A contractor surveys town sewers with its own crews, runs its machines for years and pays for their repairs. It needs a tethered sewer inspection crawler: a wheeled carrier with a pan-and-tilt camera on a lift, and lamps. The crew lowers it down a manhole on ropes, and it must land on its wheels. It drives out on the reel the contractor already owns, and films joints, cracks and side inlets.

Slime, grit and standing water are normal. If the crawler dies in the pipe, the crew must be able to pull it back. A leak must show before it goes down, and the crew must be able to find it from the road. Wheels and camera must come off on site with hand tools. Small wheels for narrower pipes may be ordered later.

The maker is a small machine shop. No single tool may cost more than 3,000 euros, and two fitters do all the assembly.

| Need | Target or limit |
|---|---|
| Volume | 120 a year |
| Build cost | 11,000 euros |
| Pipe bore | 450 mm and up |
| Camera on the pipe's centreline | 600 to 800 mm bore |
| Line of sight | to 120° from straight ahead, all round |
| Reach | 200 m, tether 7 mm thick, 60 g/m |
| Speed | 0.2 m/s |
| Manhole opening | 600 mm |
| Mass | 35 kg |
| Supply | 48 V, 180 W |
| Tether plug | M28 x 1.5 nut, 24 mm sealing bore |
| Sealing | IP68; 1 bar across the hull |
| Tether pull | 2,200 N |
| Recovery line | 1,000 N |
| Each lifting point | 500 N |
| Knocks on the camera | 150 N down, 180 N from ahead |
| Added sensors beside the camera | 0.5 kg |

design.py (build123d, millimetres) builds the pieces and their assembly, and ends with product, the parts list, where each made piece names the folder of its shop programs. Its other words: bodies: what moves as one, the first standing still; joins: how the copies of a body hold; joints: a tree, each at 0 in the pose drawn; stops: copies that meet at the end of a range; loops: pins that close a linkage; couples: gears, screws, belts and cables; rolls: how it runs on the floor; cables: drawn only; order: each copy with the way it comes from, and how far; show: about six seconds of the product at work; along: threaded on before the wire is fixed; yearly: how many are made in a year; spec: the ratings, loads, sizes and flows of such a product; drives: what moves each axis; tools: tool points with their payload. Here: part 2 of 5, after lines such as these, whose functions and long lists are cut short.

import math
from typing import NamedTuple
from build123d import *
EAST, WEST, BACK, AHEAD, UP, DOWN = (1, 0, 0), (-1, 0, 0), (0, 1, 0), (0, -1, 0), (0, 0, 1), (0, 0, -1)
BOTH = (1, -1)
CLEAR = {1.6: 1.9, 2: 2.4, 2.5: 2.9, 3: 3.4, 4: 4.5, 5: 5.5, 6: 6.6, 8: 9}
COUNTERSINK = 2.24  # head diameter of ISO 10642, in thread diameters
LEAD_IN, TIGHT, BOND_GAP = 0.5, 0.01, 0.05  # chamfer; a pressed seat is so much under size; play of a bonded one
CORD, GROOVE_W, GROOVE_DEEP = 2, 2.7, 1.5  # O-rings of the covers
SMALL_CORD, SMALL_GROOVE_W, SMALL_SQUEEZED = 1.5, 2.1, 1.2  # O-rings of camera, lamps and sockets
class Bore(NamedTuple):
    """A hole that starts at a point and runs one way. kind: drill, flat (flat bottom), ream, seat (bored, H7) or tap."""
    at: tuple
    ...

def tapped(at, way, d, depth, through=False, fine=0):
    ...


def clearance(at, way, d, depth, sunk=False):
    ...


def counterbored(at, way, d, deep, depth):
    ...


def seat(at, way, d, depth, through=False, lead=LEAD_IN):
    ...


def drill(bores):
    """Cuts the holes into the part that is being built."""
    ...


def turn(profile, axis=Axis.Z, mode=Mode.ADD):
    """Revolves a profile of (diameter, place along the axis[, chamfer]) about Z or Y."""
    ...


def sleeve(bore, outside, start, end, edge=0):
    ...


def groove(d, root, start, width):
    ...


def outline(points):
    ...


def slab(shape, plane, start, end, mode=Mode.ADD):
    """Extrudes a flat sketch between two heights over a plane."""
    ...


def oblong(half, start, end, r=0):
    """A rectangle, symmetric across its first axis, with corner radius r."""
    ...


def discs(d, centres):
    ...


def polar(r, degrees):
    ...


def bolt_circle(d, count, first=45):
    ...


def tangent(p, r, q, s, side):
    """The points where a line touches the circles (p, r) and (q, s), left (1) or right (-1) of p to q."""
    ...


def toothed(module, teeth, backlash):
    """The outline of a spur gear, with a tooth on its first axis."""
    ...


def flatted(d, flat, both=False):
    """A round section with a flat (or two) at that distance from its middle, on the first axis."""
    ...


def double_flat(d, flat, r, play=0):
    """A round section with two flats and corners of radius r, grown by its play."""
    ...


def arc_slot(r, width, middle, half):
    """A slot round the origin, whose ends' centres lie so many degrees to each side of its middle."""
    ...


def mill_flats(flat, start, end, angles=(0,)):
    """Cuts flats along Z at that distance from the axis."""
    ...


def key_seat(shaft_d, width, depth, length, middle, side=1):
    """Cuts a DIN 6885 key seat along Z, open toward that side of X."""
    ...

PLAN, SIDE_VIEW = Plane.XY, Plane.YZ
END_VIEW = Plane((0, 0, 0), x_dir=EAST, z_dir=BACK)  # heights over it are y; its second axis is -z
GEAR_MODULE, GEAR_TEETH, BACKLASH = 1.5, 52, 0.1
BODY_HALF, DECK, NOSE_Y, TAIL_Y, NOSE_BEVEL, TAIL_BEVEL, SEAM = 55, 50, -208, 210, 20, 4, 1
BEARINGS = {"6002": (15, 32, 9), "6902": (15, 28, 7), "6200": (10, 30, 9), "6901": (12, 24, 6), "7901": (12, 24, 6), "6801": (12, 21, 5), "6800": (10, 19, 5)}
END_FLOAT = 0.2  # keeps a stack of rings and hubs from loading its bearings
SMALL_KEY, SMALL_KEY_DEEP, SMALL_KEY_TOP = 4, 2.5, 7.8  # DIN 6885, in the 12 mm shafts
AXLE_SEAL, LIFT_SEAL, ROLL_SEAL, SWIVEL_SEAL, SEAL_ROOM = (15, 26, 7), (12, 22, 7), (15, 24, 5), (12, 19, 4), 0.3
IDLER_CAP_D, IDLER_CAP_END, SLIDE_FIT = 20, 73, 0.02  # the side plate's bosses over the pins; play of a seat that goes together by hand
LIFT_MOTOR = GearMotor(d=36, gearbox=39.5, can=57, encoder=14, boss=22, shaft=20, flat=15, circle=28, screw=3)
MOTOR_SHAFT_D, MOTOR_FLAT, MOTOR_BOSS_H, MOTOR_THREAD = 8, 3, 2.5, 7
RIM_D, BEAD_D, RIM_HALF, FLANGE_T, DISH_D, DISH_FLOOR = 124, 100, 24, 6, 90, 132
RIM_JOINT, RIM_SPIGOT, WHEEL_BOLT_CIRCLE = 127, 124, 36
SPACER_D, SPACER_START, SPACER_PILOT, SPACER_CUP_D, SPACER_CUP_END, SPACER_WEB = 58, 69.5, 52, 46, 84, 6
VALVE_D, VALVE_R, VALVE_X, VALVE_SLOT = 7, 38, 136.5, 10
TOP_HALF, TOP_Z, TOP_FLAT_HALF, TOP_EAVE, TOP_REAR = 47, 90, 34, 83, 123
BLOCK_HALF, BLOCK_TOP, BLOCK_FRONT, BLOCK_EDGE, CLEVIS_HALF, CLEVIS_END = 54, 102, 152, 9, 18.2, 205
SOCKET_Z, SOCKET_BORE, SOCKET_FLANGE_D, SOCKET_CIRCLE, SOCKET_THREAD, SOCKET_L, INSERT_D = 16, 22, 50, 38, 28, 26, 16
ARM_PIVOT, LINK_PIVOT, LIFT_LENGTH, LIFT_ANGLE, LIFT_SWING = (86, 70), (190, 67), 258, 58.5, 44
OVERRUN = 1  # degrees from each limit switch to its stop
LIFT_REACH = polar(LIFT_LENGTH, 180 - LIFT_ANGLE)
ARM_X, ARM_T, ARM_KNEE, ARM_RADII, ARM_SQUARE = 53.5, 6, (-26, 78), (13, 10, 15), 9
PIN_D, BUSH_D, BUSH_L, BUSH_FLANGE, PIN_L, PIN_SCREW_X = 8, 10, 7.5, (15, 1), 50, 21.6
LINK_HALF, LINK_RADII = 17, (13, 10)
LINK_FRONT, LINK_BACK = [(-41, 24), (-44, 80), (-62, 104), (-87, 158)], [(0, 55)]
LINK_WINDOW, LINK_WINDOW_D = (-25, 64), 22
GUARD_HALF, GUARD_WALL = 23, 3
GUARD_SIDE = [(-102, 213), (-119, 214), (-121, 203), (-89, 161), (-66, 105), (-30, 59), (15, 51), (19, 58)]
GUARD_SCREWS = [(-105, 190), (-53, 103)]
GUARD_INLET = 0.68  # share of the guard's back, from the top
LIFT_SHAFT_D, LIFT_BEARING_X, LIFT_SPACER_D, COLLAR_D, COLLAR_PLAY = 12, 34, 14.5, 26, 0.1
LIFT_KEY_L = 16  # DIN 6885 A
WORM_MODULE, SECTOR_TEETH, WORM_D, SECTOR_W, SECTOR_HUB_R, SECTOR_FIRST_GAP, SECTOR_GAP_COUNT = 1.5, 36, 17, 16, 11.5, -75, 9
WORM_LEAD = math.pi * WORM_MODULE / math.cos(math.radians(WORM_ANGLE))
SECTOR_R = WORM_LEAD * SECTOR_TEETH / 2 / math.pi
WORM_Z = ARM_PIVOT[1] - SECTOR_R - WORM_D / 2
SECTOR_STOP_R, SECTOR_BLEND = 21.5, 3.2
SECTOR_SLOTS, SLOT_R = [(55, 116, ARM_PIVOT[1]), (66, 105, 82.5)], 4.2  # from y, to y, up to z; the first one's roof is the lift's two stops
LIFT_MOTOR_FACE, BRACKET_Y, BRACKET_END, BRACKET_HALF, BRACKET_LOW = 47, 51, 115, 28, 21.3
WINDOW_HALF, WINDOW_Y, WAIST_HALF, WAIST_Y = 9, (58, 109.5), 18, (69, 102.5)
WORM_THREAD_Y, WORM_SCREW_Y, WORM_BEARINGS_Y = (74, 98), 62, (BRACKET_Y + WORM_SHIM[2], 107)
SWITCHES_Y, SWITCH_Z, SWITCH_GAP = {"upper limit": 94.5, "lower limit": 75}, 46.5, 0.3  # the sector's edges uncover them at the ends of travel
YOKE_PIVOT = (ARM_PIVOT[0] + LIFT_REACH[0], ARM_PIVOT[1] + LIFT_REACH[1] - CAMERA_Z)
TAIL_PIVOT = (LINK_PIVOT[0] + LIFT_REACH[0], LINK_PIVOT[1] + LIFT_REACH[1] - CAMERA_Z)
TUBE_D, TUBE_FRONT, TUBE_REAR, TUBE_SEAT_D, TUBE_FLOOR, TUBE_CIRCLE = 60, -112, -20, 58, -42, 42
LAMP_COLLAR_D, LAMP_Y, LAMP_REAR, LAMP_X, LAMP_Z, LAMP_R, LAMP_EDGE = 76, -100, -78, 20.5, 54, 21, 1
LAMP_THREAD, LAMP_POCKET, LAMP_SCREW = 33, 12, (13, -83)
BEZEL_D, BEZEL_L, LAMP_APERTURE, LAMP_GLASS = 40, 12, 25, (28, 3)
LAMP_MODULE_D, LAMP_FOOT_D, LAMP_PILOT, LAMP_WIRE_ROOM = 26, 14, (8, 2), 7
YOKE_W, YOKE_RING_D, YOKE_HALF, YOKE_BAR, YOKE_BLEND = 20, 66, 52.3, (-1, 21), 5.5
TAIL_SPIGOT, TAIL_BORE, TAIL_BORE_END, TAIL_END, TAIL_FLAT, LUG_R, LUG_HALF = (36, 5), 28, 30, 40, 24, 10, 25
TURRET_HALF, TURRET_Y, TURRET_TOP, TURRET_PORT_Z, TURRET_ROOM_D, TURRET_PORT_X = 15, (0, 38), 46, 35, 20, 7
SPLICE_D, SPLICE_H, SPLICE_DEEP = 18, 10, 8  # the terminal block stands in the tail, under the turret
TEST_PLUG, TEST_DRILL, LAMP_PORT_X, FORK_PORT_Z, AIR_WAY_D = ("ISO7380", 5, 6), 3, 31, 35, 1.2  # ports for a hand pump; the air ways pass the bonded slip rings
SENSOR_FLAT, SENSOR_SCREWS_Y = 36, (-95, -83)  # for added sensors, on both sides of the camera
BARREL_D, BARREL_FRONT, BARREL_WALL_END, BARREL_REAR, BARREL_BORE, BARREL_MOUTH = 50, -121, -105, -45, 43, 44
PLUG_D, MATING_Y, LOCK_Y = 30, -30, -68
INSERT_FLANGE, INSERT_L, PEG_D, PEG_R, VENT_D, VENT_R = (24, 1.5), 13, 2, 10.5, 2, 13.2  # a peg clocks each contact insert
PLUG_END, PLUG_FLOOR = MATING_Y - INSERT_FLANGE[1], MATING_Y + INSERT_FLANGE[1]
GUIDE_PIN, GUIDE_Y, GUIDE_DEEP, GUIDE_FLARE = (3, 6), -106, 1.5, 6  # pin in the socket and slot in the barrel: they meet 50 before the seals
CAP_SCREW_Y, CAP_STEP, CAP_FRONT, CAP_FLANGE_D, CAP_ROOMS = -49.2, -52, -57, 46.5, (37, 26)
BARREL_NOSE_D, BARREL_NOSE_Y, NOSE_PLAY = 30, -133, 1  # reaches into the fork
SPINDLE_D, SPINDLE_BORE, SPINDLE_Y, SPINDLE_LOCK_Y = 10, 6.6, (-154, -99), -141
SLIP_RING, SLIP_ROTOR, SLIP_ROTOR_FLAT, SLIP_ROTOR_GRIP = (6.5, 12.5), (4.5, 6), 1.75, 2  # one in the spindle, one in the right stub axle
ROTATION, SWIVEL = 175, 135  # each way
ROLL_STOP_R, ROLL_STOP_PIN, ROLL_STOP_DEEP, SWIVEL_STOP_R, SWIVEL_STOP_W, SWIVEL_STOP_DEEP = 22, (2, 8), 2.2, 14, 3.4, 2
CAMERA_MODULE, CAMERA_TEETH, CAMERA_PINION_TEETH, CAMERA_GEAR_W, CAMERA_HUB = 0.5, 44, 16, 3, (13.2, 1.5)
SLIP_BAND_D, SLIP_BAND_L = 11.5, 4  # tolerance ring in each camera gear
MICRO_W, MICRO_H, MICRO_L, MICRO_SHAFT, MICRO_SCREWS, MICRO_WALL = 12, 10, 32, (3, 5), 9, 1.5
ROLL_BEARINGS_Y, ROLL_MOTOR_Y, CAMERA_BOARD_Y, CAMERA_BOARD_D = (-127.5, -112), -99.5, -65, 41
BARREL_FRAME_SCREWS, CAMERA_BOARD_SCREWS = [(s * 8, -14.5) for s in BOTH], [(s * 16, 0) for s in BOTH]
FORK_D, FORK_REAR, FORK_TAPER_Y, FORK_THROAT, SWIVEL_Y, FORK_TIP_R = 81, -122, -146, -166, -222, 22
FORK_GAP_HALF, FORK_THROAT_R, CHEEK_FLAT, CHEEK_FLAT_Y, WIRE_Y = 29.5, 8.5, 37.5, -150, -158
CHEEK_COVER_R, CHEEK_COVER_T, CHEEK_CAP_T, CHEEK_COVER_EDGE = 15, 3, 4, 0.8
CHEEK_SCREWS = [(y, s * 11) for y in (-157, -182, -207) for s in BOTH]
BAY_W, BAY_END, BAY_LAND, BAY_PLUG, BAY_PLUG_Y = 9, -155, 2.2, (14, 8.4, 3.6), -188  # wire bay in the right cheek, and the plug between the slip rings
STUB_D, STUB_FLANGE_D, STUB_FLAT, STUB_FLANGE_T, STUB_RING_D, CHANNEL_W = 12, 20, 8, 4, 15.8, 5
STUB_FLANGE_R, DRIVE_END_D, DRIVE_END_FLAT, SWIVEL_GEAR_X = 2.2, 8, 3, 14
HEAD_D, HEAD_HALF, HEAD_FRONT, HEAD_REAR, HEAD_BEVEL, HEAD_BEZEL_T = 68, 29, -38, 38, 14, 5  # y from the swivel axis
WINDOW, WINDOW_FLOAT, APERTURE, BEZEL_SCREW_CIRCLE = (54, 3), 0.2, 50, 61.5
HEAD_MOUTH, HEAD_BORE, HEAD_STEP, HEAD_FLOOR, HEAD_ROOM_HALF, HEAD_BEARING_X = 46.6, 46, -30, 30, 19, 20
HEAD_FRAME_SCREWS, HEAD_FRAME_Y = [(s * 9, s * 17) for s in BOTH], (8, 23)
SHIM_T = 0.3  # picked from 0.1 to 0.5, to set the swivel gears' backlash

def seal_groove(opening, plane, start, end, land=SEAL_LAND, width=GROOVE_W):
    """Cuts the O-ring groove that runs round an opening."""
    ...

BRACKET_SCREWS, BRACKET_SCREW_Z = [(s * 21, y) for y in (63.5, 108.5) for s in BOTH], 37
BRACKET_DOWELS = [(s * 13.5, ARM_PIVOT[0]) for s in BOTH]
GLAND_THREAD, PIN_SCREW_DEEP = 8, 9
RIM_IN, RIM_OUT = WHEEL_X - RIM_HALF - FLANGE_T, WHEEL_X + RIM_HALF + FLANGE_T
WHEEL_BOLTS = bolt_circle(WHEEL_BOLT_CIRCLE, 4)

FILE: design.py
INNER_RIM = [(SPACER_PILOT, RIM_IN, LEAD_IN), (RIM_D, RIM_IN, 2), (RIM_D, RIM_IN + FLANGE_T, 1), (BEAD_D, RIM_IN + FLANGE_T), (BEAD_D, RIM_JOINT, LEAD_IN),
             (DISH_D, RIM_JOINT, LEAD_IN), (DISH_D, RIM_IN + FLANGE_T), (SPACER_PILOT, RIM_IN + FLANGE_T)]
OUTER_RIM = [(20, RIM_SPIGOT), (DISH_D - 0.1, RIM_SPIGOT, LEAD_IN), (DISH_D - 0.1, RIM_JOINT), (BEAD_D, RIM_JOINT, LEAD_IN), (BEAD_D, RIM_OUT - FLANGE_T), (RIM_D, RIM_OUT - FLANGE_T, 1),
             (RIM_D, RIM_OUT, 2), (BEAD_D + 6, RIM_OUT), (BEAD_D, RIM_OUT - 3), (DISH_D, RIM_OUT - 3, 1.5), (DISH_D, DISH_FLOOR, 2), (20, DISH_FLOOR)]
OUTER_RIM_BORES = [clearance((x, y, RIM_SPIGOT), UP, 6, DISH_FLOOR - RIM_SPIGOT) for x, y in WHEEL_BOLTS]
VALVE_SLOT_END = VALVE_X + VALVE_SLOT / 2


def make_inner_rim():
    with BuildPart() as rim:
        turn(INNER_RIM)
    return rim.part


def make_outer_rim():
    with BuildPart() as rim:
        turn(OUTER_RIM)
        with BuildSketch(PLAN.offset(RIM_SPIGOT)):
            with Locations((-BEAD_D / 2, 0)):
                SlotCenterToCenter(BEAD_D - 2 * VALVE_R, VALVE_SLOT)  # for the valve
        extrude(amount=VALVE_SLOT_END - RIM_SPIGOT, mode=Mode.SUBTRACT)
        drill(OUTER_RIM_BORES)
    return rim.part


# ---------------------------------------------------------------- lift
LIFT_SHAFT_END = ARM_X + ARM_T - 0.2
LIFT_SHAFT = sleeve(0, LIFT_SHAFT_D, -LIFT_SHAFT_END, LIFT_SHAFT_END, LEAD_IN)
LIFT_SHAFT_BORES = [tapped((0, 0, s * LIFT_SHAFT_END), (0, 0, -s), 5, 11) for s in BOTH]


def make_lift_shaft():
    with BuildPart() as shaft:
        turn(LIFT_SHAFT)
        for s in BOTH:
            key_seat(LIFT_SHAFT_D, SMALL_KEY, SMALL_KEY_DEEP, LIFT_KEY_L, 0, s)
            mill_flats(ARM_SQUARE / 2 - 0.04, s * ARM_X, s * LIFT_SHAFT_END, range(0, 360, 90))
        drill(LIFT_SHAFT_BORES)
    return shaft.part


ARM_COLLAR = [(LIFT_SHAFT_D + 0.1, TOP_HALF + COLLAR_PLAY), (COLLAR_D, TOP_HALF + COLLAR_PLAY, LEAD_IN), (COLLAR_D, ARM_X, LEAD_IN), (LIFT_SHAFT_D + 0.1, ARM_X)]


def make_arm_collar():  # thrust ring and dirt shield
    with BuildPart() as collar:
        turn(ARM_COLLAR)
    return collar.part


SECTOR_CENTRES, SECTOR_RIM_R = SECTOR_R + WORM_D / 2, SECTOR_R + WORM_MODULE + 0.8
THROAT_R, GAP_ROOT_R = WORM_D / 2 - WORM_MODULE, WORM_D / 2 + 1.25 * WORM_MODULE  # of the teeth's tips and roots, about the worm's axis
SECTOR_BORES = [Bore((0, 0, SECTOR_W / 2), DOWN, LIFT_SHAFT_D, SECTOR_W, "ream", True)]
SECTOR_GAPS = [SECTOR_FIRST_GAP - k * 360 / SECTOR_TEETH for k in range(SECTOR_GAP_COUNT)]  # the teeth lie ahead of the worm while the lift is up
SECTOR_STOPS = (-LIFT_SWING - OVERRUN, OVERRUN - 180)  # each of these faces lies level at its end of the travel


def sector_outline():
    """Hub, stop wings and fan; the fan's edges run out through tooth gaps."""
    edges = [polar(SECTOR_RIM_R, a) for a in (SECTOR_GAPS[0], SECTOR_GAPS[-1])]
    hub = [tangent((0, 0), SECTOR_HUB_R, p, 0, s)[0] for p, s in zip(edges, BOTH)]
    beyond, stops = polar(3 * SECTOR_RIM_R, sum(SECTOR_STOPS) / 2), [polar(SECTOR_STOP_R, a) for a in SECTOR_STOPS]
    with BuildSketch() as shape:
        add(outline([hub[0], edges[0], beyond, edges[1], hub[1]][::-1]) & discs(2 * SECTOR_RIM_R, [(0, 0)]))
        add(outline([(0, 0), stops[1], beyond, stops[0]]) & discs(2 * SECTOR_STOP_R, [(0, 0)]))
        Circle(SECTOR_HUB_R)
        nooks = [v for v in shape.vertices() if math.hypot(v.X, v.Y) < SECTOR_STOP_R + 0.01 and all(math.dist((v.X, v.Y), p) > 0.01 for p in [*stops, (SECTOR_HUB_R, 0)])]
        fillet(nooks, SECTOR_BLEND)
    return shape.sketch


def gap_flank(z, height, side):
    """A point on a flank of the tooth gap that points to -Y, so high over its root: as far as the worm's thread sweeps there."""
    r, swept = SECTOR_CENTRES - math.sqrt(GAP_ROOT_R ** 2 - z ** 2) + height, []
    for angle in (math.radians(k / 4) for k in range(-140, 141)):
        over = SECTOR_CENTRES - r * math.cos(angle)
        if math.hypot(over, z) <= GAP_ROOT_R + 1e-6:
            half = (WORM_LEAD / 2 + 1.5 * BACKLASH) / 2 - (math.hypot(over, z) - WORM_D / 2) * math.tan(math.radians(20))
            thread_at = WORM_LEAD * math.atan2(z, over) / math.tau + side * half
            swept.append(angle - (r * math.sin(angle) - thread_at) / SECTOR_R)
    return Vector(*polar(r, math.degrees(max(swept) if side > 0 else min(swept)) - 90), z)


def tooth_gap():
    sections = []
    for z in (k * (SECTOR_W / 2 + 0.2) / 4 for k in range(-4, 5)):
        left, right = ([gap_flank(z, height, side) for height in (0.5, 1.3, 2.2, 3.3, 4.5)] for side in (-1, 1))
        root = (gap_flank(z, 0, -1) + gap_flank(z, 0, 1)) / 2
        sections.append(Wire([Edge.make_spline(left[::-1]), Edge.make_three_point_arc(left[0], root, right[0]), Edge.make_spline(right), Edge.make_line(right[-1], left[-1])]))
    return Solid.make_loft(sections)


def make_worm_sector():  # throated, so that the worm bears along lines: 290 MPa at 15 N m
    gap = tooth_gap()
    with BuildPart() as sector:
        slab(sector_outline(), PLAN, -SECTOR_W / 2, SECTOR_W / 2)
        Torus(SECTOR_CENTRES, THROAT_R, mode=Mode.SUBTRACT)
        add([gap.rotate(Axis.Z, angle + 90) for angle in SECTOR_GAPS], mode=Mode.SUBTRACT)
        drill(SECTOR_BORES)
        Box(SMALL_KEY, 2 * SMALL_KEY_TOP, 2 * SECTOR_W, mode=Mode.SUBTRACT)  # two keyways
    return sector.part


WORM_TIP_D, WORM_ROOT_D, WORM_NECK_D, WORM_HUB_D = WORM_D + 2 * WORM_MODULE, WORM_D - 2.5 * WORM_MODULE, 13, 16
JOURNAL_D, WORM_SEAT_D, JOURNAL_L = BEARINGS["7901"]  # angular-contact, face to face: they take the worm's thrust, 1.8 kN at most
WORM_COLLAR_D, WORM_COLLAR_Y, WORM_END = 15.5, WORM_BEARINGS_Y[1] - 3, WORM_BEARINGS_Y[1] + JOURNAL_L
WORM_HUB_END = LIFT_MOTOR_FACE + LIFT_MOTOR.shaft
WORM_START = WORM_BEARINGS_Y[0]
WORM = [(0, WORM_START), (JOURNAL_D, WORM_START, LEAD_IN), (JOURNAL_D, WORM_START + JOURNAL_L), (WORM_COLLAR_D, WORM_START + JOURNAL_L), (WORM_COLLAR_D, WINDOW_Y[0]),
        (WORM_HUB_D, WINDOW_Y[0]), (WORM_HUB_D, WORM_HUB_END), (WORM_NECK_D, WORM_HUB_END), (WORM_NECK_D, WORM_THREAD_Y[0]), (WORM_TIP_D, WORM_THREAD_Y[0]), (WORM_TIP_D, WORM_THREAD_Y[1]),
        (WORM_NECK_D, WORM_THREAD_Y[1]), (WORM_NECK_D, WORM_COLLAR_Y), (WORM_COLLAR_D, WORM_COLLAR_Y), (WORM_COLLAR_D, WORM_BEARINGS_Y[1]), (JOURNAL_D, WORM_BEARINGS_Y[1]),
        (JOURNAL_D, WORM_END, LEAD_IN), (0, WORM_END)]
WORM_BORES = [Bore((0, 0, WORM_START), UP, MOTOR_SHAFT_D + 0.02, WORM_HUB_END - BRACKET_Y + 0.5, "ream"),
              tapped((WORM_HUB_D / 2, 0, WORM_SCREW_Y), WEST, 4, 5, True)]
WORM_GAP_ROOT = WORM_LEAD / 2 - 2.5 * WORM_MODULE * math.tan(math.radians(20))


def make_worm():  # single start, right hand, thread hardened and polished
    root, top = WORM_ROOT_D / 2, WORM_TIP_D / 2 + 0.3
    wide = WORM_GAP_ROOT / 2 + (top - root) * math.tan(math.radians(20))
    gap = Face(Wire.make_polygon([(root, 0, -WORM_GAP_ROOT / 2), (top, 0, -wide), (top, 0, wide), (root, 0, WORM_GAP_ROOT / 2)]))
    coil = Solid.sweep(gap, Wire([Edge.make_helix(WORM_LEAD, WORM_LEAD, WORM_D / 2)]), is_frenet=True)
    with BuildPart() as thread:
        turn(sleeve(0, WORM_TIP_D, *WORM_THREAD_Y))
        for k in range(-4, 4):
            add(coil.moved(Pos(0, 0, ARM_PIVOT[0] + k * WORM_LEAD)), mode=Mode.SUBTRACT)
    with BuildPart() as worm:
        turn([p for p in WORM if p[0] != WORM_TIP_D and p[1] not in WORM_THREAD_Y])
        add(thread.part)
        drill(WORM_BORES)
    return worm.part


FLANGE_SCREWS, FLANGE_LOW = [(s * 23.5, z) for z in (44, 27) for s in BOTH], 23
WORM_BRACKET_BORES = [
    seat((0, BRACKET_Y, WORM_Z), BACK, WORM_SEAT_D - TIGHT, WORM_END - BRACKET_Y, lead=0.3),
    Bore((0, WORM_END, WORM_Z), BACK, 19, BRACKET_END - WORM_END, "flat", True),
    *[tapped((x, BRACKET_Y, z), BACK, 3, 5.5) for x, z in FLANGE_SCREWS],
    *[b for x, y in BRACKET_SCREWS for b in counterbored((x, y, BRACKET_LOW), UP, 4, BRACKET_SCREW_Z - BRACKET_LOW, DECK - BRACKET_LOW)],
    *[Bore((x, y, DECK), DOWN, 3 - TIGHT, 5, "ream") for x, y in BRACKET_DOWELS],
    *[tapped((WAIST_HALF, y, SWITCH_Z), WEST, 4, WAIST_HALF - WINDOW_HALF + 0.5, True, 0.5) for y in SWITCHES_Y.values()],
]


def make_worm_bracket():
    with BuildPart() as bracket:
        slab(oblong(BRACKET_HALF, BRACKET_Y, BRACKET_END), PLAN, BRACKET_LOW, DECK)
        chamfer(bracket.edges().filter_by(Axis.Z).group_by(Axis.Y)[-1], 3)
        slab(oblong(WINDOW_HALF, *WINDOW_Y, SLOT_R), PLAN, WORM_Z, DECK, Mode.SUBTRACT)
        for s in BOTH:
            slab(oblong(WAIST_HALF, *WAIST_Y, SLOT_R).moved(Pos(2 * s * WAIST_HALF, 0)), PLAN, BRACKET_LOW, DECK, Mode.SUBTRACT)
        drill(WORM_BRACKET_BORES)
    return bracket.part


LIFT_MOTOR_SCREWS = [(x, WORM_Z + z) for x, z in bolt_circle(LIFT_MOTOR.circle, 4)]
FLANGE_PLATE_T = BRACKET_Y - LIFT_MOTOR_FACE
MOTOR_FLANGE_BORES = [
    Bore((0, LIFT_MOTOR_FACE, WORM_Z), BACK, LIFT_MOTOR.boss + 0.1, MOTOR_BOSS_H + 0.1, "seat"),
    Bore((0, BRACKET_Y, WORM_Z), AHEAD, 17, FLANGE_PLATE_T, through=True),
    *[clearance((x, BRACKET_Y, z), AHEAD, 3, FLANGE_PLATE_T, sunk=True) for x, z in LIFT_MOTOR_SCREWS],
    *[clearance((x, BRACKET_Y, z), AHEAD, 3, FLANGE_PLATE_T) for x, z in FLANGE_SCREWS],
]


def make_motor_flange():  # holds the lift motor and keeps the worm's bearing in
    with BuildSketch() as shape:
        add(oblong(BRACKET_HALF, 0.5 - DECK, -FLANGE_LOW, 2))
        add(discs(LIFT_MOTOR.d + 1, [(0, -WORM_Z)]) & oblong(BRACKET_HALF, -WORM_Z, 0))
        fillet([v for v in shape.vertices() if 5 < abs(v.X) < BRACKET_HALF - 5], SLOT_R)
    with BuildPart() as flange:
        slab(shape.sketch, END_VIEW, LIFT_MOTOR_FACE, BRACKET_Y)
        drill(MOTOR_FLANGE_BORES)
    return flange.part


def make_lift_arm():
    stations = list(zip([(0, 0), ARM_KNEE, LIFT_REACH], ARM_RADII))
    with BuildPart() as arm:
        with BuildSketch():
            for centre, r in stations:
                add(discs(2 * r, [centre]))
            for one, other in zip(stations, stations[1:]):
                add(outline([*tangent(*one, *other, -1), *tangent(*one, *other, 1)[::-1]]))
            Rectangle(ARM_SQUARE, ARM_SQUARE, mode=Mode.SUBTRACT)
            add(discs(BUSH_D, [LIFT_REACH]), mode=Mode.SUBTRACT)
        extrude(amount=ARM_T)
    return arm.part


def laid_flat(point):
    """A point of the raised link, measured along and across the line of its pivots."""
    return tuple(Vector(point).rotate(Axis.Z, LIFT_ANGLE - 180))[:2]


REAR_LINK_BORES = [*[Bore((x, 0, LINK_HALF), DOWN, BUSH_D, 2 * LINK_HALF, "ream", True) for x in (0, LIFT_LENGTH)],
                   Bore((*laid_flat(LINK_WINDOW), LINK_HALF), DOWN, LINK_WINDOW_D, 2 * LINK_HALF, through=True),
                   *[tapped((*laid_flat(p), s * LINK_HALF), (0, 0, -s), 3, 8) for p in GUARD_SCREWS for s in BOTH]]


def make_rear_link():
    foot, head = ((0, 0), LINK_RADII[0]), ((LIFT_LENGTH, 0), LINK_RADII[1])
    front, back = [laid_flat(p) for p in LINK_FRONT], [laid_flat(p) for p in LINK_BACK]
    edge = [tangent(*foot, front[0], 0, 1)[0], *front, tangent(*head, front[-1], 0, -1)[0], tangent(*head, back[0], 0, 1)[0], *back, tangent(*foot, back[0], 0, -1)[0]]
    with BuildPart() as link:
        with BuildSketch() as shape:
            add(outline(edge))
            fillet([v for v in shape.vertices() if any(math.dist((v.X, v.Y), p) < 0.01 for p in front + back)], 20)
            for centre, r in (foot, head):
                add(discs(2 * r, [centre]))
        extrude(amount=LINK_HALF, both=True)
        drill(REAR_LINK_BORES)
    return link.part


def guard_point(share, inward):
    """A point so far down the guard's back, and so far inside it."""
    top, foot = Vector(GUARD_SIDE[0]), Vector(GUARD_SIDE[-1])
    spot = top + (foot - top) * share + (foot - top).normalized().rotate(Axis.Z, -90) * inward
    return spot.X, spot.Y


def make_cable_guard():
    room = outline([guard_point(-0.3, GUARD_WALL), guard_point(1.3, GUARD_WALL), guard_point(1.3, 80), guard_point(-0.3, 80)])
    inlet = outline([guard_point(GUARD_INLET + a, b) for a, b in ((-0.12, -1), (0.1, -1), (0.1, 5), (-0.12, 5))])
    with BuildPart() as guard:
        slab(outline(GUARD_SIDE), PLAN, -GUARD_HALF, GUARD_HALF)
        chamfer([e for f in guard.faces().filter_by(Axis.Z) for e in f.edges()], 1.5)
        slab(room, PLAN, -LINK_HALF, LINK_HALF, Mode.SUBTRACT)
        slab(inlet, PLAN, -5, 5, Mode.SUBTRACT)
        drill([clearance((*p, s * GUARD_HALF), (0, 0, -s), 3, GUARD_HALF - LINK_HALF, sunk=True) for p in GUARD_SCREWS for s in BOTH])
    return guard.part


# ---------------------------------------------------------------- cradle and lamps
YOKE_Y = (YOKE_PIVOT[0] - YOKE_W / 2, YOKE_PIVOT[0] + YOKE_W / 2)
LAMP_SEAT = LAMP_Z - LAMP_R
LAMP_SCREWS, LAMP_SCREW_GRIP = [(s * LAMP_SCREW[0], LAMP_SCREW[1]) for s in BOTH], 19
TUBE_SCREWS, TUBE_SCREW_DEEP = bolt_circle(TUBE_CIRCLE, 4), 4
SPIGOT_Y, LOCK_DIMPLE = TUBE_REAR - TAIL_SPIGOT[1], 1  # a set screw's tip sits in a dimple
CAMERA_SOCKET = [(BARREL_D + 0.1, TUBE_FRONT, 1), (TUBE_D, TUBE_FRONT, 1), (TUBE_D, LAMP_Y), (LAMP_COLLAR_D, LAMP_Y, 1), (LAMP_COLLAR_D, LAMP_REAR, 1), (TUBE_D, LAMP_REAR),
                 (TUBE_D, YOKE_Y[0]), (TUBE_SEAT_D + 0.08, YOKE_Y[0]), (TUBE_SEAT_D + 0.08, YOKE_Y[1]), (TUBE_SEAT_D - 0.2, YOKE_Y[1] + 1), (TUBE_SEAT_D - 0.2, TUBE_REAR, LEAD_IN),
                 (TAIL_SPIGOT[0], TUBE_REAR, LEAD_IN), (TAIL_SPIGOT[0], SPIGOT_Y - 0.2), (0, SPIGOT_Y - 0.2), (0, PLUG_FLOOR), (PLUG_D, PLUG_FLOOR),
                 (PLUG_D, TUBE_FLOOR, 1), (BARREL_D + 0.1, TUBE_FLOOR)]
CAMERA_SOCKET_BORES = [
    *[tapped((x, y, s * LAMP_SEAT), (0, 0, -s), 3, 7) for x, y in LAMP_SCREWS for s in BOTH],
    *[tapped((s * SENSOR_FLAT, y, 0), (-s, 0, 0), 4, 7) for y in SENSOR_SCREWS_Y for s in BOTH],
    *[b for x, z in TUBE_SCREWS for b in counterbored((x, TUBE_FLOOR, z), BACK, 3, TUBE_SCREW_DEEP, TUBE_REAR - TUBE_FLOOR)],
    tapped((TUBE_D / 2, LOCK_Y, 0), WEST, 5, (TUBE_D - BARREL_D) / 2 + 0.5, True),
    Bore((0, YOKE_PIVOT[0], -TUBE_SEAT_D / 2 - 0.1), UP, CLEAR[4], LOCK_DIMPLE + 0.1, "flat"),
    Bore((0, GUIDE_Y, -TUBE_D / 2), UP, GUIDE_PIN[0] - TIGHT, (TUBE_D - BARREL_D) / 2 + 0.2, "ream", True),
    Bore((0, PLUG_FLOOR, 0), BACK, INSERT_D, SPIGOT_Y - 0.2 - PLUG_FLOOR, "ream", True, INSERT_D + 2 * LEAD_IN),
    Bore((0, SPIGOT_Y - 0.2, -PEG_R), AHEAD, PEG_D + 0.1, SPIGOT_Y - 0.2 - PLUG_FLOOR, through=True),
    Bore((0, SPIGOT_Y - 0.2, VENT_R), AHEAD, VENT_D, SPIGOT_Y - 0.2 - PLUG_FLOOR, through=True),  # lets the 5 cm3 that the plug sweeps into the tail's 32
]


def make_camera_socket():
    with BuildPart() as socket:
        turn(CAMERA_SOCKET, Axis.Y)
        slab(oblong(SENSOR_FLAT, TUBE_FRONT, TUBE_REAR), PLAN, -LAMP_SEAT, LAMP_SEAT, Mode.INTERSECT)
        drill(CAMERA_SOCKET_BORES)
    return socket.part


YOKE_BORES = [seat((0, YOKE_Y[0], 0), BACK, TUBE_SEAT_D, YOKE_W, True), *[tapped((s * YOKE_HALF, *YOKE_PIVOT), (-s, 0, 0), 6, 11.5) for s in BOTH],
              tapped((0, YOKE_PIVOT[0], -YOKE_RING_D / 2), UP, 4, (YOKE_RING_D - TUBE_SEAT_D) / 2 + 0.3, True)]


def make_yoke():
    with BuildSketch() as shape:
        Circle(YOKE_RING_D / 2)
        add(oblong(YOKE_HALF, -YOKE_BAR[1], -YOKE_BAR[0], 2))
        fillet([v for v in shape.vertices() if abs(v.X) < YOKE_RING_D / 2 + 1], YOKE_BLEND)
    with BuildPart() as yoke:
        slab(shape.sketch, END_VIEW, *YOKE_Y)
        drill(YOKE_BORES)
    return yoke.part


TURRET_MIDDLE = sum(TURRET_Y) / 2
TURRET_SCREWS = [(s * 10.5, TURRET_MIDDLE + 13) for s in BOTH]
LUG_END = TAIL_PIVOT[0] + LUG_R
CRADLE_TAIL = [(0, TAIL_BORE_END), (TAIL_BORE, TAIL_BORE_END), (TAIL_BORE, SPIGOT_Y, LEAD_IN), (TAIL_SPIGOT[0] - 0.05, SPIGOT_Y, LEAD_IN),
               *groove(TAIL_SPIGOT[0] - 0.05, TAIL_SPIGOT[0] - 2 * SMALL_SQUEEZED, SPIGOT_Y + 1.5, SMALL_GROOVE_W), (TAIL_SPIGOT[0] - 0.05, TUBE_REAR),
               (TUBE_SEAT_D, TUBE_REAR, LEAD_IN), (TUBE_SEAT_D, LUG_END), (0, LUG_END)]
CRADLE_TAIL_BORES = [
    *[tapped((x, TUBE_REAR, z), BACK, 3, 8) for x, z in TUBE_SCREWS],
    Bore((0, TURRET_MIDDLE, TAIL_FLAT), DOWN, SPLICE_D, SPLICE_DEEP, "flat"),
    Bore((0, TURRET_MIDDLE, TAIL_FLAT - SPLICE_DEEP), DOWN, 14, TAIL_FLAT - SPLICE_DEEP - 10, through=True),
    Bore((SPLICE_D / 2, TURRET_MIDDLE, TAIL_FLAT), DOWN, VENT_D, TAIL_FLAT - 9, through=True),  # air way past the terminal block
    *[tapped((x, y, TAIL_FLAT), DOWN, 3, 7) for x, y in TURRET_SCREWS],
    Bore((LUG_HALF, *TAIL_PIVOT), WEST, PIN_D + 0.02, 2 * LUG_HALF, "ream", True),
    tapped((PIN_SCREW_X, LUG_END, TAIL_PIVOT[1]), AHEAD, 3, LUG_R - PIN_D / 2 + 0.5, True),
]


def make_cradle_tail():
    radius = TUBE_SEAT_D / 2
    corners = [(TAIL_END, TAIL_FLAT), (TAIL_END, TAIL_PIVOT[1] - LUG_R - 5)]
    with BuildSketch() as side:
        add(outline([(SPIGOT_Y, -radius), (TAIL_END, -radius), (TAIL_END, TAIL_FLAT), (TURRET_Y[0], TAIL_FLAT), (TURRET_Y[0], radius), (SPIGOT_Y, radius)]))
        add(outline([*tangent(TAIL_PIVOT, LUG_R, corners[0], 0, -1), *tangent(TAIL_PIVOT, LUG_R, corners[1], 0, 1)[::-1]]))
        add(discs(2 * LUG_R, [TAIL_PIVOT]))
        fillet([v for v in side.vertices() if math.dist((v.X, v.Y), corners[1]) < 0.01], SLOT_R)
    with BuildPart() as tail:
        turn(CRADLE_TAIL, Axis.Y)
        slab(side.sketch, SIDE_VIEW, -radius, radius, Mode.INTERSECT)
        slab(oblong(CLEVIS_HALF, TAIL_END, LUG_END + 1), PLAN, -radius, radius, Mode.SUBTRACT)
        for s in BOTH:
            slab(oblong(radius, TAIL_END, LUG_END + 1).moved(Pos(s * (LUG_HALF + radius), 0)), PLAN, -radius, radius, Mode.SUBTRACT)
        drill(CRADLE_TAIL_BORES)
    return tail.part


def pump_port(at, way, depth):
    """A threaded hole into a room that holds no pressure, for a hand pump's nipple or a plug."""
    return [tapped(at, way, TEST_PLUG[1], 7), Bore(at, way, TEST_DRILL, depth, through=True)]


TURRET_WALL = (TURRET_Y[1] - TURRET_Y[0] - TURRET_ROOM_D) / 2
TURRET_BORES = [
    Bore((0, TURRET_MIDDLE, TAIL_FLAT), UP, TURRET_ROOM_D + 4, SMALL_SQUEEZED, "flat"),
    Bore((0, TURRET_MIDDLE, TAIL_FLAT + SMALL_SQUEEZED), UP, TURRET_ROOM_D, TURRET_TOP - TAIL_FLAT - 4, "flat"),
    *[b for x, y in TURRET_SCREWS for b in counterbored((x, y, TURRET_TOP), DOWN, 3, 3, TURRET_TOP - TAIL_FLAT)],
    tapped((0, TURRET_Y[1], TURRET_PORT_Z), AHEAD, 12, TURRET_WALL + 3, True, 1.5),
    tapped((TURRET_HALF, TURRET_MIDDLE, TURRET_PORT_Z), WEST, TEST_PLUG[1], TURRET_HALF - TURRET_ROOM_D / 2 + 0.5, True),  # pump port
    *[b for s in BOTH for b in (tapped((s * TURRET_PORT_X, TURRET_Y[0], TURRET_PORT_Z), BACK, 8, 7, fine=1),
                                Bore((s * TURRET_PORT_X, TURRET_Y[0], TURRET_PORT_Z), BACK, 5, TURRET_WALL + 6, through=True))],
]


def make_turret():  # the terminal block's lid: with its glands slack, it slides up the cables
    with BuildPart() as turret:
        slab(oblong(TURRET_HALF, *TURRET_Y, 3), PLAN, TAIL_FLAT, TURRET_TOP)
        drill(TURRET_BORES)
    return turret.part


LAMP_THREAD_L, LAMP_SEAL_D = 8.5, LAMP_THREAD + 2 * SMALL_SQUEEZED  # the bezel's O-ring enters its recess over a lead-in
LAMP_SEAL_DEEP, LAMP_LAND, LAMP_RELIEF_D = 2, 3, 33.5  # the O-ring lies on a plain land, which a relief keeps clear of the housing's thread
LAMP_THREAD_START, LAMP_THREAD_END = LAMP_LAND + LEAD_IN, LAMP_POCKET - 2
LAMP_HOUSING_BORES = [
    *[b for s in BOTH for b in (Bore((s * LAMP_X, LAMP_Y, 0), BACK, LAMP_SEAL_D, LAMP_SEAL_DEEP, "flat", mouth=LAMP_SEAL_D + 2 * LEAD_IN),
                                Bore((s * LAMP_X, LAMP_Y + LAMP_SEAL_DEEP, 0), BACK, LAMP_RELIEF_D, LAMP_THREAD_START - LAMP_SEAL_DEEP, "flat"),
                                tapped((s * LAMP_X, LAMP_Y + LAMP_THREAD_START, 0), BACK, LAMP_THREAD, LAMP_THREAD_END - LAMP_THREAD_START, fine=1),
                                Bore((s * LAMP_X, LAMP_Y + LAMP_POCKET, 0), BACK, LAMP_PILOT[0], LAMP_PILOT[1] + 0.2, "flat"))],
    tapped((0, LAMP_REAR, 0), AHEAD, 12, GLAND_THREAD + 3, fine=1.5),
    *pump_port((LAMP_PORT_X, LAMP_REAR, 0), AHEAD, LAMP_REAR - LAMP_Y - LAMP_POCKET + 0.5),
    *[b for x, y in LAMP_SCREWS for b in counterbored((x, y, LAMP_R), DOWN, 3, 2 * LAMP_R - LAMP_SCREW_GRIP, 2 * LAMP_R)],
]


def make_lamp_housing():
    with BuildSketch() as shape:
        SlotCenterToCenter(2 * LAMP_X, 2 * LAMP_R)
    with BuildPart() as housing:
        slab(shape.sketch, END_VIEW, LAMP_Y, LAMP_REAR)
        chamfer(housing.faces().sort_by(Axis.Y)[-1].edges(), LAMP_EDGE)
        drill(LAMP_HOUSING_BORES)
    return housing.part


GLASS_SEAT, BEZEL_LEDGE = LAMP_GLASS[1] + 0.2 - BEZEL_L, 2  # the glass is bonded onto a ledge, from outside: the water presses it on
LAMP_BEZEL = [(LAMP_GLASS[0] + 0.2, -BEZEL_L, LEAD_IN), (BEZEL_D, -BEZEL_L, 3), (BEZEL_D, 0), (LAMP_THREAD, 0), (LAMP_THREAD, LAMP_THREAD_L, 0.7), (LAMP_MODULE_D + 2, LAMP_THREAD_L, LEAD_IN),
              (LAMP_MODULE_D + 2, GLASS_SEAT + BEZEL_LEDGE), (LAMP_APERTURE, GLASS_SEAT + BEZEL_LEDGE), (LAMP_APERTURE, GLASS_SEAT), (LAMP_GLASS[0] + 0.2, GLASS_SEAT)]


def make_lamp_bezel():  # M33 x 1
    with BuildPart() as bezel:
        turn(LAMP_BEZEL)
    return bezel.part


# ---------------------------------------------------------------- camera
ROLL_JOURNAL_D, ROLL_SEAT_D, ROLL_JOURNAL_L = BEARINGS["6901"]
ROLL_BEARING_END, ROLL_SHOULDER_D, ROLL_SHOULDER_Y = ROLL_BEARINGS_Y[1] + ROLL_JOURNAL_L, 20, (ROLL_BEARINGS_Y[0] + ROLL_JOURNAL_L, ROLL_BEARINGS_Y[1])
BARREL = [(ROLL_SEAT_D - TIGHT, BARREL_NOSE_Y, LEAD_IN), (BARREL_NOSE_D, BARREL_NOSE_Y, LEAD_IN), (BARREL_NOSE_D, BARREL_FRONT), (BARREL_D, BARREL_FRONT, 1),
          (BARREL_D, BARREL_REAR, LEAD_IN), (BARREL_MOUTH, BARREL_REAR, 0.3), (BARREL_MOUTH, CAP_STEP), (BARREL_BORE, CAP_STEP - 1), (BARREL_BORE, BARREL_WALL_END),
          (ROLL_SEAT_D - TIGHT, BARREL_WALL_END, LEAD_IN), (ROLL_SEAT_D - TIGHT, ROLL_SHOULDER_Y[1]), (ROLL_SHOULDER_D, ROLL_SHOULDER_Y[1]),
          (ROLL_SHOULDER_D, ROLL_SHOULDER_Y[0]), (ROLL_SEAT_D - TIGHT, ROLL_SHOULDER_Y[0])]

ROLL_STOP_Y = FORK_REAR - ROLL_STOP_DEEP + 0.3  # the stop pin's tip
CAP_SCREW_WAYS, CAP_SCREW_SUNK = (WEST, DOWN, EAST), 0.2  # three of four quarters, so that the cap goes on one way only
CAP_SCREWS = [((-x * BARREL_D / 2, CAP_SCREW_Y, -z * BARREL_D / 2), (x, y, z)) for x, y, z in CAP_SCREW_WAYS]
BARREL_BORES = [*[tapped((x, BARREL_WALL_END, z), AHEAD, 2.5, 6) for x, z in BARREL_FRAME_SCREWS], Bore((BARREL_D / 2, LOCK_Y, 0), WEST, CLEAR[5], LOCK_DIMPLE, "flat"),
                Bore((0, BARREL_FRONT, ROLL_STOP_R), BACK, ROLL_STOP_PIN[0], ROLL_STOP_Y + ROLL_STOP_PIN[1] - BARREL_FRONT, "ream"),
                *[Bore(at, way, CLEAR[2.5], (BARREL_D - BARREL_MOUTH) / 2 + 0.2, through=True, mouth=COUNTERSINK * 2.5 + 2 * CAP_SCREW_SUNK) for at, way in CAP_SCREWS]]


def make_barrel():
    half = GUIDE_PIN[0] / 2 + 0.05
    with BuildSketch() as guide:
        with Locations((0, (GUIDE_Y - 1 + BARREL_REAR) / 2)):
            SlotCenterToCenter(BARREL_REAR - GUIDE_Y + 1, 2 * half, rotation=90)
        add(outline([(-half, BARREL_REAR - GUIDE_FLARE), (half, BARREL_REAR - GUIDE_FLARE), (GUIDE_FLARE / 2, BARREL_REAR), (-GUIDE_FLARE / 2, BARREL_REAR)]))
    with BuildPart() as barrel:
        turn(BARREL, Axis.Y)
        slab(guide.sketch, PLAN, -BARREL_D / 2, GUIDE_DEEP - BARREL_D / 2, Mode.SUBTRACT)
        drill(BARREL_BORES)
    return barrel.part


PLUG_GROOVES_Y, CAP_GROOVE_Y, CAP_ROOM_STEP = (TUBE_FLOOR + 2, TUBE_FLOOR + 6), CAP_FRONT + 1.2, CAP_STEP - 0.5
BARREL_CAP = [(INSERT_D, BARREL_REAR - 1), (CAP_ROOMS[1], BARREL_REAR - 1), (CAP_ROOMS[1], CAP_ROOM_STEP), (CAP_ROOMS[0], CAP_ROOM_STEP), (CAP_ROOMS[0], CAP_FRONT), (BARREL_BORE - 0.05, CAP_FRONT, LEAD_IN),
              *groove(BARREL_BORE - 0.05, BARREL_BORE - 2 * SMALL_SQUEEZED, CAP_GROOVE_Y, SMALL_GROOVE_W), (BARREL_BORE - 0.05, CAP_STEP), (BARREL_MOUTH - 0.05, CAP_STEP + 0.5),
              (BARREL_MOUTH - 0.05, BARREL_REAR), (CAP_FLANGE_D, BARREL_REAR), (CAP_FLANGE_D, TUBE_FLOOR, LEAD_IN), (PLUG_D - 0.05, TUBE_FLOOR),
              *[p for y in PLUG_GROOVES_Y for p in groove(PLUG_D - 0.05, PLUG_D - 2 * SMALL_SQUEEZED, y, SMALL_GROOVE_W)], (PLUG_D - 0.05, PLUG_END, 1), (INSERT_D, PLUG_END, LEAD_IN)]
BARREL_CAP_BORES = [*[tapped(Bore(at, way, 0, 0).point((BARREL_D - BARREL_MOUTH) / 2), way, 2.5, 6) for at, way in CAP_SCREWS], Bore((0, PLUG_END, -PEG_R), AHEAD, PEG_D + 0.1, 4)]


def make_barrel_cap():  # with the camera's 30 mm plug; pushed in without turning, and clocked by its screws
    with BuildPart() as cap:
        turn(BARREL_CAP, Axis.Y)
        drill(BARREL_CAP_BORES)
    return cap.part


CAMERA_GEAR_L = CAMERA_HUB[1] + CAMERA_GEAR_W
SPINDLE_CLIP_Y = ROLL_BEARING_END + CAMERA_GEAR_L
SPINDLE_SEAL_D, SPINDLE_GROOVE_Y = ROLL_SEAL[0], SPINDLE_Y[0] + 2
SPINDLE_NOSE_D, SPINDLE_NOSE_Y, SPINDLE_RAMP = 14, -149, 1.5  # on this thinner nose the O-ring passes the set screw's hole untouched
SPINDLE_SEAT_Y = SPINDLE_NOSE_Y + LEAD_IN + SPINDLE_RAMP
SPINDLE = [(SPINDLE_BORE, SPINDLE_Y[0]), (SPINDLE_NOSE_D - 0.05, SPINDLE_Y[0], LEAD_IN), *groove(SPINDLE_NOSE_D - 0.05, SPINDLE_NOSE_D - 2 * SMALL_SQUEEZED, SPINDLE_GROOVE_Y, SMALL_GROOVE_W),
           (SPINDLE_NOSE_D - 0.05, SPINDLE_SEAT_Y - SPINDLE_RAMP), (SPINDLE_SEAL_D, SPINDLE_SEAT_Y),
           (SPINDLE_SEAL_D, ROLL_BEARINGS_Y[0], LEAD_IN), (ROLL_JOURNAL_D, ROLL_BEARINGS_Y[0]), (ROLL_JOURNAL_D, ROLL_BEARING_END - END_FLOAT, LEAD_IN),
           (SPINDLE_D, ROLL_BEARING_END - END_FLOAT), *groove(SPINDLE_D, 9.6, SPINDLE_CLIP_Y, 1.1), (SPINDLE_D, SPINDLE_Y[1], LEAD_IN), (SPINDLE_BORE, SPINDLE_Y[1])]  # DIN 471 groove
SPINDLE_BORES = [Bore((SPINDLE_SEAL_D / 2, 0, SPINDLE_LOCK_Y), WEST, CLEAR[5], LOCK_DIMPLE, "flat"),
                 Bore((0, SPINDLE_BORE / 2, SPINDLE_Y[1]), DOWN, AIR_WAY_D, SLIP_RING[1] + 1, through=True)]


def make_spindle():
    with BuildPart() as spindle:
        turn(SPINDLE)
        drill(SPINDLE_BORES)
    return spindle.part


STUB_SHOULDER, STUB_FLANGE_X = HEAD_BEARING_X + BEARINGS["6800"][2], CHEEK_FLAT - STUB_FLANGE_T
STUB_END, DRIVE_END = HEAD_BEARING_X - 0.5, (SWIVEL_GEAR_X, SWIVEL_GEAR_X + CAMERA_GEAR_L + END_FLOAT)
STUB_JOURNAL_D = BEARINGS["6800"][0] - SLIDE_FIT
STUB_OUTER = [(STUB_JOURNAL_D, STUB_SHOULDER), (STUB_D, STUB_SHOULDER, LEAD_IN), (STUB_D, STUB_FLANGE_X), (STUB_FLANGE_D, STUB_FLANGE_X), (STUB_FLANGE_D, CHEEK_FLAT)]
STUB_AXLE = [(SPINDLE_BORE, STUB_END), (STUB_JOURNAL_D, STUB_END, 0.3), *STUB_OUTER, (SPINDLE_BORE, CHEEK_FLAT)]
DRIVE_STUB = [(0, DRIVE_END[0]), (DRIVE_END_D, DRIVE_END[0], LEAD_IN), (DRIVE_END_D, DRIVE_END[1]), (STUB_JOURNAL_D, DRIVE_END[1], 0.3), *STUB_OUTER, (0, CHEEK_FLAT)]
STUB_AXLE_BORES, DRIVE_STUB_BORES = [tapped((0, 0, CHEEK_FLAT), DOWN, 8, 6, fine=1), Bore((0, SPINDLE_BORE / 2, STUB_END), UP, AIR_WAY_D, SLIP_RING[1] + 1, through=True)], [tapped((0, 0, CHEEK_FLAT), DOWN, 4, 8)]  # for a puller


def stub_flange(play=0):
    return double_flat(STUB_FLANGE_D - 0.1, STUB_FLAT - 0.03, STUB_FLANGE_R, play).rotate(Axis.Z, 90)


def stub(profile, bores):
    """Both stub axles slide into the fork and the bearings; the cheek covers keep them in."""
    turn(profile)
    slab(discs(2 * STUB_FLANGE_D, [(0, 0)]) - stub_flange(), PLAN, STUB_FLANGE_X, CHEEK_FLAT, Mode.SUBTRACT)
    drill(bores)


def make_stub_axle():  # holds the swivel's slip ring
    with BuildPart() as axle:
        stub(STUB_AXLE, STUB_AXLE_BORES)
        with Locations((0, 0, CHEEK_FLAT)):
            Box(2 * STUB_FLANGE_D, CHANNEL_W, 2 * (STUB_FLANGE_T - 1), mode=Mode.SUBTRACT)  # way for the wires
    return axle.part


def make_drive_stub():  # holds the swivel's gear still
    with BuildPart() as axle:
        stub(DRIVE_STUB, DRIVE_STUB_BORES)
        mill_flats(DRIVE_END_FLAT, *DRIVE_END, (0, 180))
    return axle.part


GEAR_SLEEVE = sleeve(DRIVE_END_FLAT * 2 - 0.5, SPINDLE_D, 0, CAMERA_GEAR_L, 0.3)


def make_gear_sleeve():  # pressed into the swivel gear's tolerance ring on the bench
    with BuildPart() as hub:
        turn(GEAR_SLEEVE)
        slab(flatted(DRIVE_END_D + 0.06, DRIVE_END_FLAT + 0.03, both=True), PLAN, 0, CAMERA_GEAR_L, Mode.SUBTRACT)
    return hub.part


CAMERA_GEAR_BORE = [(SPINDLE_D + 0.1, CAMERA_GEAR_L), (SPINDLE_D + 0.1, SLIP_BAND_L), (SLIP_BAND_D, SLIP_BAND_L), (SLIP_BAND_D, 0)]
CAMERA_GEAR = [(CAMERA_HUB[0], 0), (CAMERA_HUB[0], CAMERA_HUB[1]), (CAMERA_MODULE * (CAMERA_TEETH + 2), CAMERA_HUB[1]),
               (CAMERA_MODULE * (CAMERA_TEETH + 2), CAMERA_GEAR_L), *CAMERA_GEAR_BORE]
MICRO_FLAT = MICRO_SHAFT[0] / 2 - 0.5


def make_camera_gear():  # slips on its tolerance ring when the camera is knocked
    with BuildPart() as gear:
        slab(toothed(CAMERA_MODULE, CAMERA_TEETH, BACKLASH / 2), PLAN, CAMERA_HUB[1], CAMERA_GEAR_L)
        turn(sleeve(0, CAMERA_HUB[0], 0, CAMERA_HUB[1]))
        turn([(0, 0), (0, CAMERA_GEAR_L), *CAMERA_GEAR_BORE], mode=Mode.SUBTRACT)
    return gear.part


def make_camera_pinion():
    with BuildPart() as pinion:
        slab(toothed(CAMERA_MODULE, CAMERA_PINION_TEETH, BACKLASH / 2), PLAN, 0, CAMERA_GEAR_W)
        slab(flatted(MICRO_SHAFT[0] + BOND_GAP, MICRO_FLAT + BOND_GAP / 2), PLAN, 0, CAMERA_GEAR_W, Mode.SUBTRACT)
    return pinion.part


FORK_TIP, WIRE_ROOM = SWIVEL_Y - FORK_TIP_R, (9.5, WIRE_Y - 3)
FORK = [(0, FORK_TIP), (FORK_D - 17, FORK_TIP), (FORK_D - 7, FORK_TIP + 6), (FORK_D - 2, FORK_TIP + 11), (FORK_D, FORK_TIP + 16), (FORK_D, FORK_REAR, 2),
        (BARREL_NOSE_D + NOSE_PLAY, FORK_REAR, LEAD_IN), (BARREL_NOSE_D + NOSE_PLAY, BARREL_NOSE_Y - NOSE_PLAY),
        (SPINDLE_SEAL_D - 2 * TIGHT, BARREL_NOSE_Y - NOSE_PLAY, 1), (SPINDLE_SEAL_D - 2 * TIGHT, SPINDLE_NOSE_Y + SPINDLE_RAMP), (SPINDLE_NOSE_D, SPINDLE_NOSE_Y),
        (SPINDLE_NOSE_D, SPINDLE_Y[0]), (WIRE_ROOM[0], SPINDLE_Y[0]), WIRE_ROOM, (0, WIRE_ROOM[1])]
SPINDLE_LOCK_Z = -SPINDLE_SEAL_D / 2 - 8  # the thread for the spindle's set screw starts here
FORK_BORES = [
    Bore((-STUB_FLANGE_X, WIRE_Y, 0), EAST, CHANNEL_W, STUB_FLANGE_X, through=True),
    Bore((-STUB_FLANGE_X, SWIVEL_Y, 0), EAST, STUB_RING_D, SMALL_SQUEEZED, "flat"),
    Bore((STUB_FLANGE_X, SWIVEL_Y, 0), WEST, STUB_D + SLIDE_FIT, 2 * STUB_FLANGE_X, "ream", True),
    Bore((CHEEK_FLAT, SWIVEL_Y - SWIVEL_STOP_R, 0), WEST, 3 - TIGHT, CHEEK_FLAT - FORK_GAP_HALF, "ream", True),
    Bore((0, SPINDLE_LOCK_Y, -FORK_D / 2), UP, CLEAR[5], FORK_D / 2 + SPINDLE_LOCK_Z, "flat"),
    tapped((0, SPINDLE_LOCK_Y, SPINDLE_LOCK_Z), UP, 5, -SPINDLE_LOCK_Z - SPINDLE_SEAL_D / 2 + 0.5, True),
    Bore((0, WIRE_Y, FORK_D / 2), DOWN, 11, FORK_D / 2 - FORK_PORT_Z, "flat"),
    *pump_port((0, WIRE_Y, FORK_PORT_Z), DOWN, FORK_PORT_Z - 3),
    *[tapped((s * CHEEK_FLAT, y, z), (-s, 0, 0), 2.5, 5.8) for y, z in CHEEK_SCREWS for s in BOTH],
]


def wire_bay(grow=0):
    """What the right cheek's O-ring runs round: the stub axle's flange and the bay for the wires."""
    with BuildSketch() as bay:
        with Locations((SWIVEL_Y, 0)):
            Circle(STUB_FLANGE_D / 2 + grow)
        with Locations(((SWIVEL_Y + BAY_END + grow) / 2, 0)):
            RectangleRounded(BAY_END + grow - SWIVEL_Y, BAY_W + 2 * grow, STUB_FLANGE_R + grow)
        fillet([v for v in bay.vertices() if SWIVEL_Y < v.X < SWIVEL_Y + STUB_FLANGE_D and abs(v.Y) > 1], 6 - grow)
    return bay.sketch


def make_fork():
    tip, shoulders = (SWIVEL_Y, 0), [(FORK_TAPER_Y, s * FORK_D / 2) for s in BOTH]
    with BuildSketch() as side:
        add(outline([*tangent(tip, FORK_TIP_R, shoulders[0], 0, 1), (FORK_TAPER_Y, FORK_D), (FORK_REAR, FORK_D), (FORK_REAR, -FORK_D), (FORK_TAPER_Y, -FORK_D),
                     *tangent(tip, FORK_TIP_R, shoulders[1], 0, -1)[::-1]]))
        add(discs(2 * FORK_TIP_R, [tip]))
    with BuildPart() as fork:
        turn(FORK, Axis.Y)
        slab(side.sketch, SIDE_VIEW, -FORK_D, FORK_D, Mode.INTERSECT)
        slab(oblong(FORK_GAP_HALF, FORK_TIP - 20, FORK_THROAT, FORK_THROAT_R), PLAN, -FORK_D, FORK_D, Mode.SUBTRACT)
        for s in BOTH:
            slab(oblong(FORK_D, FORK_TIP, CHEEK_FLAT_Y).moved(Pos(s * (CHEEK_FLAT + FORK_D), 0)), PLAN, -FORK_D, FORK_D, Mode.SUBTRACT)
            slab(stub_flange(0.05).moved(Pos(SWIVEL_Y, 0)), SIDE_VIEW, s * STUB_FLANGE_X, s * CHEEK_FLAT, Mode.SUBTRACT)
        slab(oblong(BAY_W / 2, SWIVEL_Y, BAY_END, STUB_FLANGE_R).rotate(Axis.Z, -90), SIDE_VIEW, -CHEEK_FLAT, -STUB_FLANGE_X, Mode.SUBTRACT)
        seal_groove(wire_bay, SIDE_VIEW, -CHEEK_FLAT, SMALL_SQUEEZED - CHEEK_FLAT, BAY_LAND, SMALL_GROOVE_W)  # the left cheek has no way into the camera
        slab(arc_slot(ROLL_STOP_R, GROOVE_W, -90, ROTATION - 0.5), END_VIEW, FORK_REAR - ROLL_STOP_DEEP, FORK_REAR, Mode.SUBTRACT)  # for the stop pin
        drill(FORK_BORES)
    return fork.part


CHEEK_COVER_BORES = [clearance((y, z, CHEEK_COVER_T), DOWN, 2.5, CHEEK_COVER_T, sunk=True) for y, z in CHEEK_SCREWS]


def cheek_cover_outline():
    with BuildSketch() as shape:
        add(outline([(SWIVEL_Y, -CHEEK_COVER_R), (CHEEK_FLAT_Y - 0.5, -CHEEK_COVER_R), (CHEEK_FLAT_Y - 0.5, CHEEK_COVER_R), (SWIVEL_Y, CHEEK_COVER_R)]))
        fillet(shape.vertices().group_by(Axis.X)[-1], 3)
        add(discs(2 * CHEEK_COVER_R, [(SWIVEL_Y, 0)]))
    return shape.sketch


def make_cheek_cover():
    with BuildPart() as cover:
        slab(cheek_cover_outline(), PLAN, 0, CHEEK_COVER_T)
        chamfer(cover.faces().sort_by(Axis.Z)[-1].edges(), CHEEK_COVER_EDGE)
        slab(discs(2 * CHEEK_COVER_R - 3, [(SWIVEL_Y, 0)]), PLAN, CHEEK_COVER_T, CHEEK_CAP_T)  # round cap over the swivel
        chamfer(cover.faces().sort_by(Axis.Z)[-1].edges(), LEAD_IN)
        drill(CHEEK_COVER_BORES)
    return cover.part


BEZEL_SCREWS = [polar(BEZEL_SCREW_CIRCLE / 2, a) for a in (55, 125, 235, 305)]
WINDOW_SEAL_D = WINDOW[0] - 3.2
HEAD = [(0, HEAD_FRONT), (HEAD_D, HEAD_FRONT), (HEAD_D, HEAD_REAR, HEAD_BEVEL), (0, HEAD_REAR)]
HEAD_BORES = [
    *[tapped((x, HEAD_FRONT, z), BACK, 2, 6) for x, z in BEZEL_SCREWS],
    *[tapped((x, HEAD_FLOOR, z), BACK, 2, 4) for x, z in HEAD_FRAME_SCREWS],
    *[b for s in BOTH for b in (seat((s * HEAD_HALF, 0, 0), (-s, 0, 0), BEARINGS["6800"][1] - TIGHT, HEAD_HALF - HEAD_BEARING_X),
                                Bore((s * HEAD_BEARING_X, 0, 0), (-s, 0, 0), 16, HEAD_BEARING_X - HEAD_ROOM_HALF, "flat", True))],
]


def head_room(inset=0):
    with BuildSketch() as room:
        add(flatted(HEAD_BORE - 2 * inset, HEAD_ROOM_HALF - inset, both=True))
        fillet([v for v in room.vertices() if abs(v.Y) > 1], 6.5)
    return room.sketch


def make_head():
    with BuildSketch() as ring:
        Circle((WINDOW_SEAL_D + SMALL_GROOVE_W) / 2)
        Circle((WINDOW_SEAL_D - SMALL_GROOVE_W) / 2, mode=Mode.SUBTRACT)
    with BuildPart() as head:
        turn(HEAD, Axis.Y)
        slab(oblong(HEAD_HALF, HEAD_FRONT, HEAD_REAR), PLAN, -HEAD_D, HEAD_D, Mode.INTERSECT)
        turn(sleeve(0, HEAD_MOUTH, HEAD_FRONT, HEAD_STEP), Axis.Y, Mode.SUBTRACT)
        slab(head_room(), END_VIEW, HEAD_STEP, HEAD_FLOOR, Mode.SUBTRACT)
        slab(ring.sketch, END_VIEW, HEAD_FRONT, HEAD_FRONT + SMALL_SQUEEZED - WINDOW_FLOAT, Mode.SUBTRACT)
        slab(arc_slot(SWIVEL_STOP_R, SWIVEL_STOP_W, 180, SWIVEL), SIDE_VIEW, HEAD_HALF - SWIVEL_STOP_DEEP, HEAD_HALF, Mode.SUBTRACT)  # for the stop pin
        drill(HEAD_BORES)
    return head.part


def make_frame_shim():
    with BuildPart() as shim:
        slab(head_room(0.4), PLAN, 0, SHIM_T)
        slab(discs(CLEAR[2] + 0.6, HEAD_FRAME_SCREWS), PLAN, 0, SHIM_T, Mode.SUBTRACT)
    return shim.part


BEZEL_FRONT, WINDOW_FRONT = HEAD_FRONT - HEAD_BEZEL_T, HEAD_FRONT - WINDOW_FLOAT - WINDOW[1]
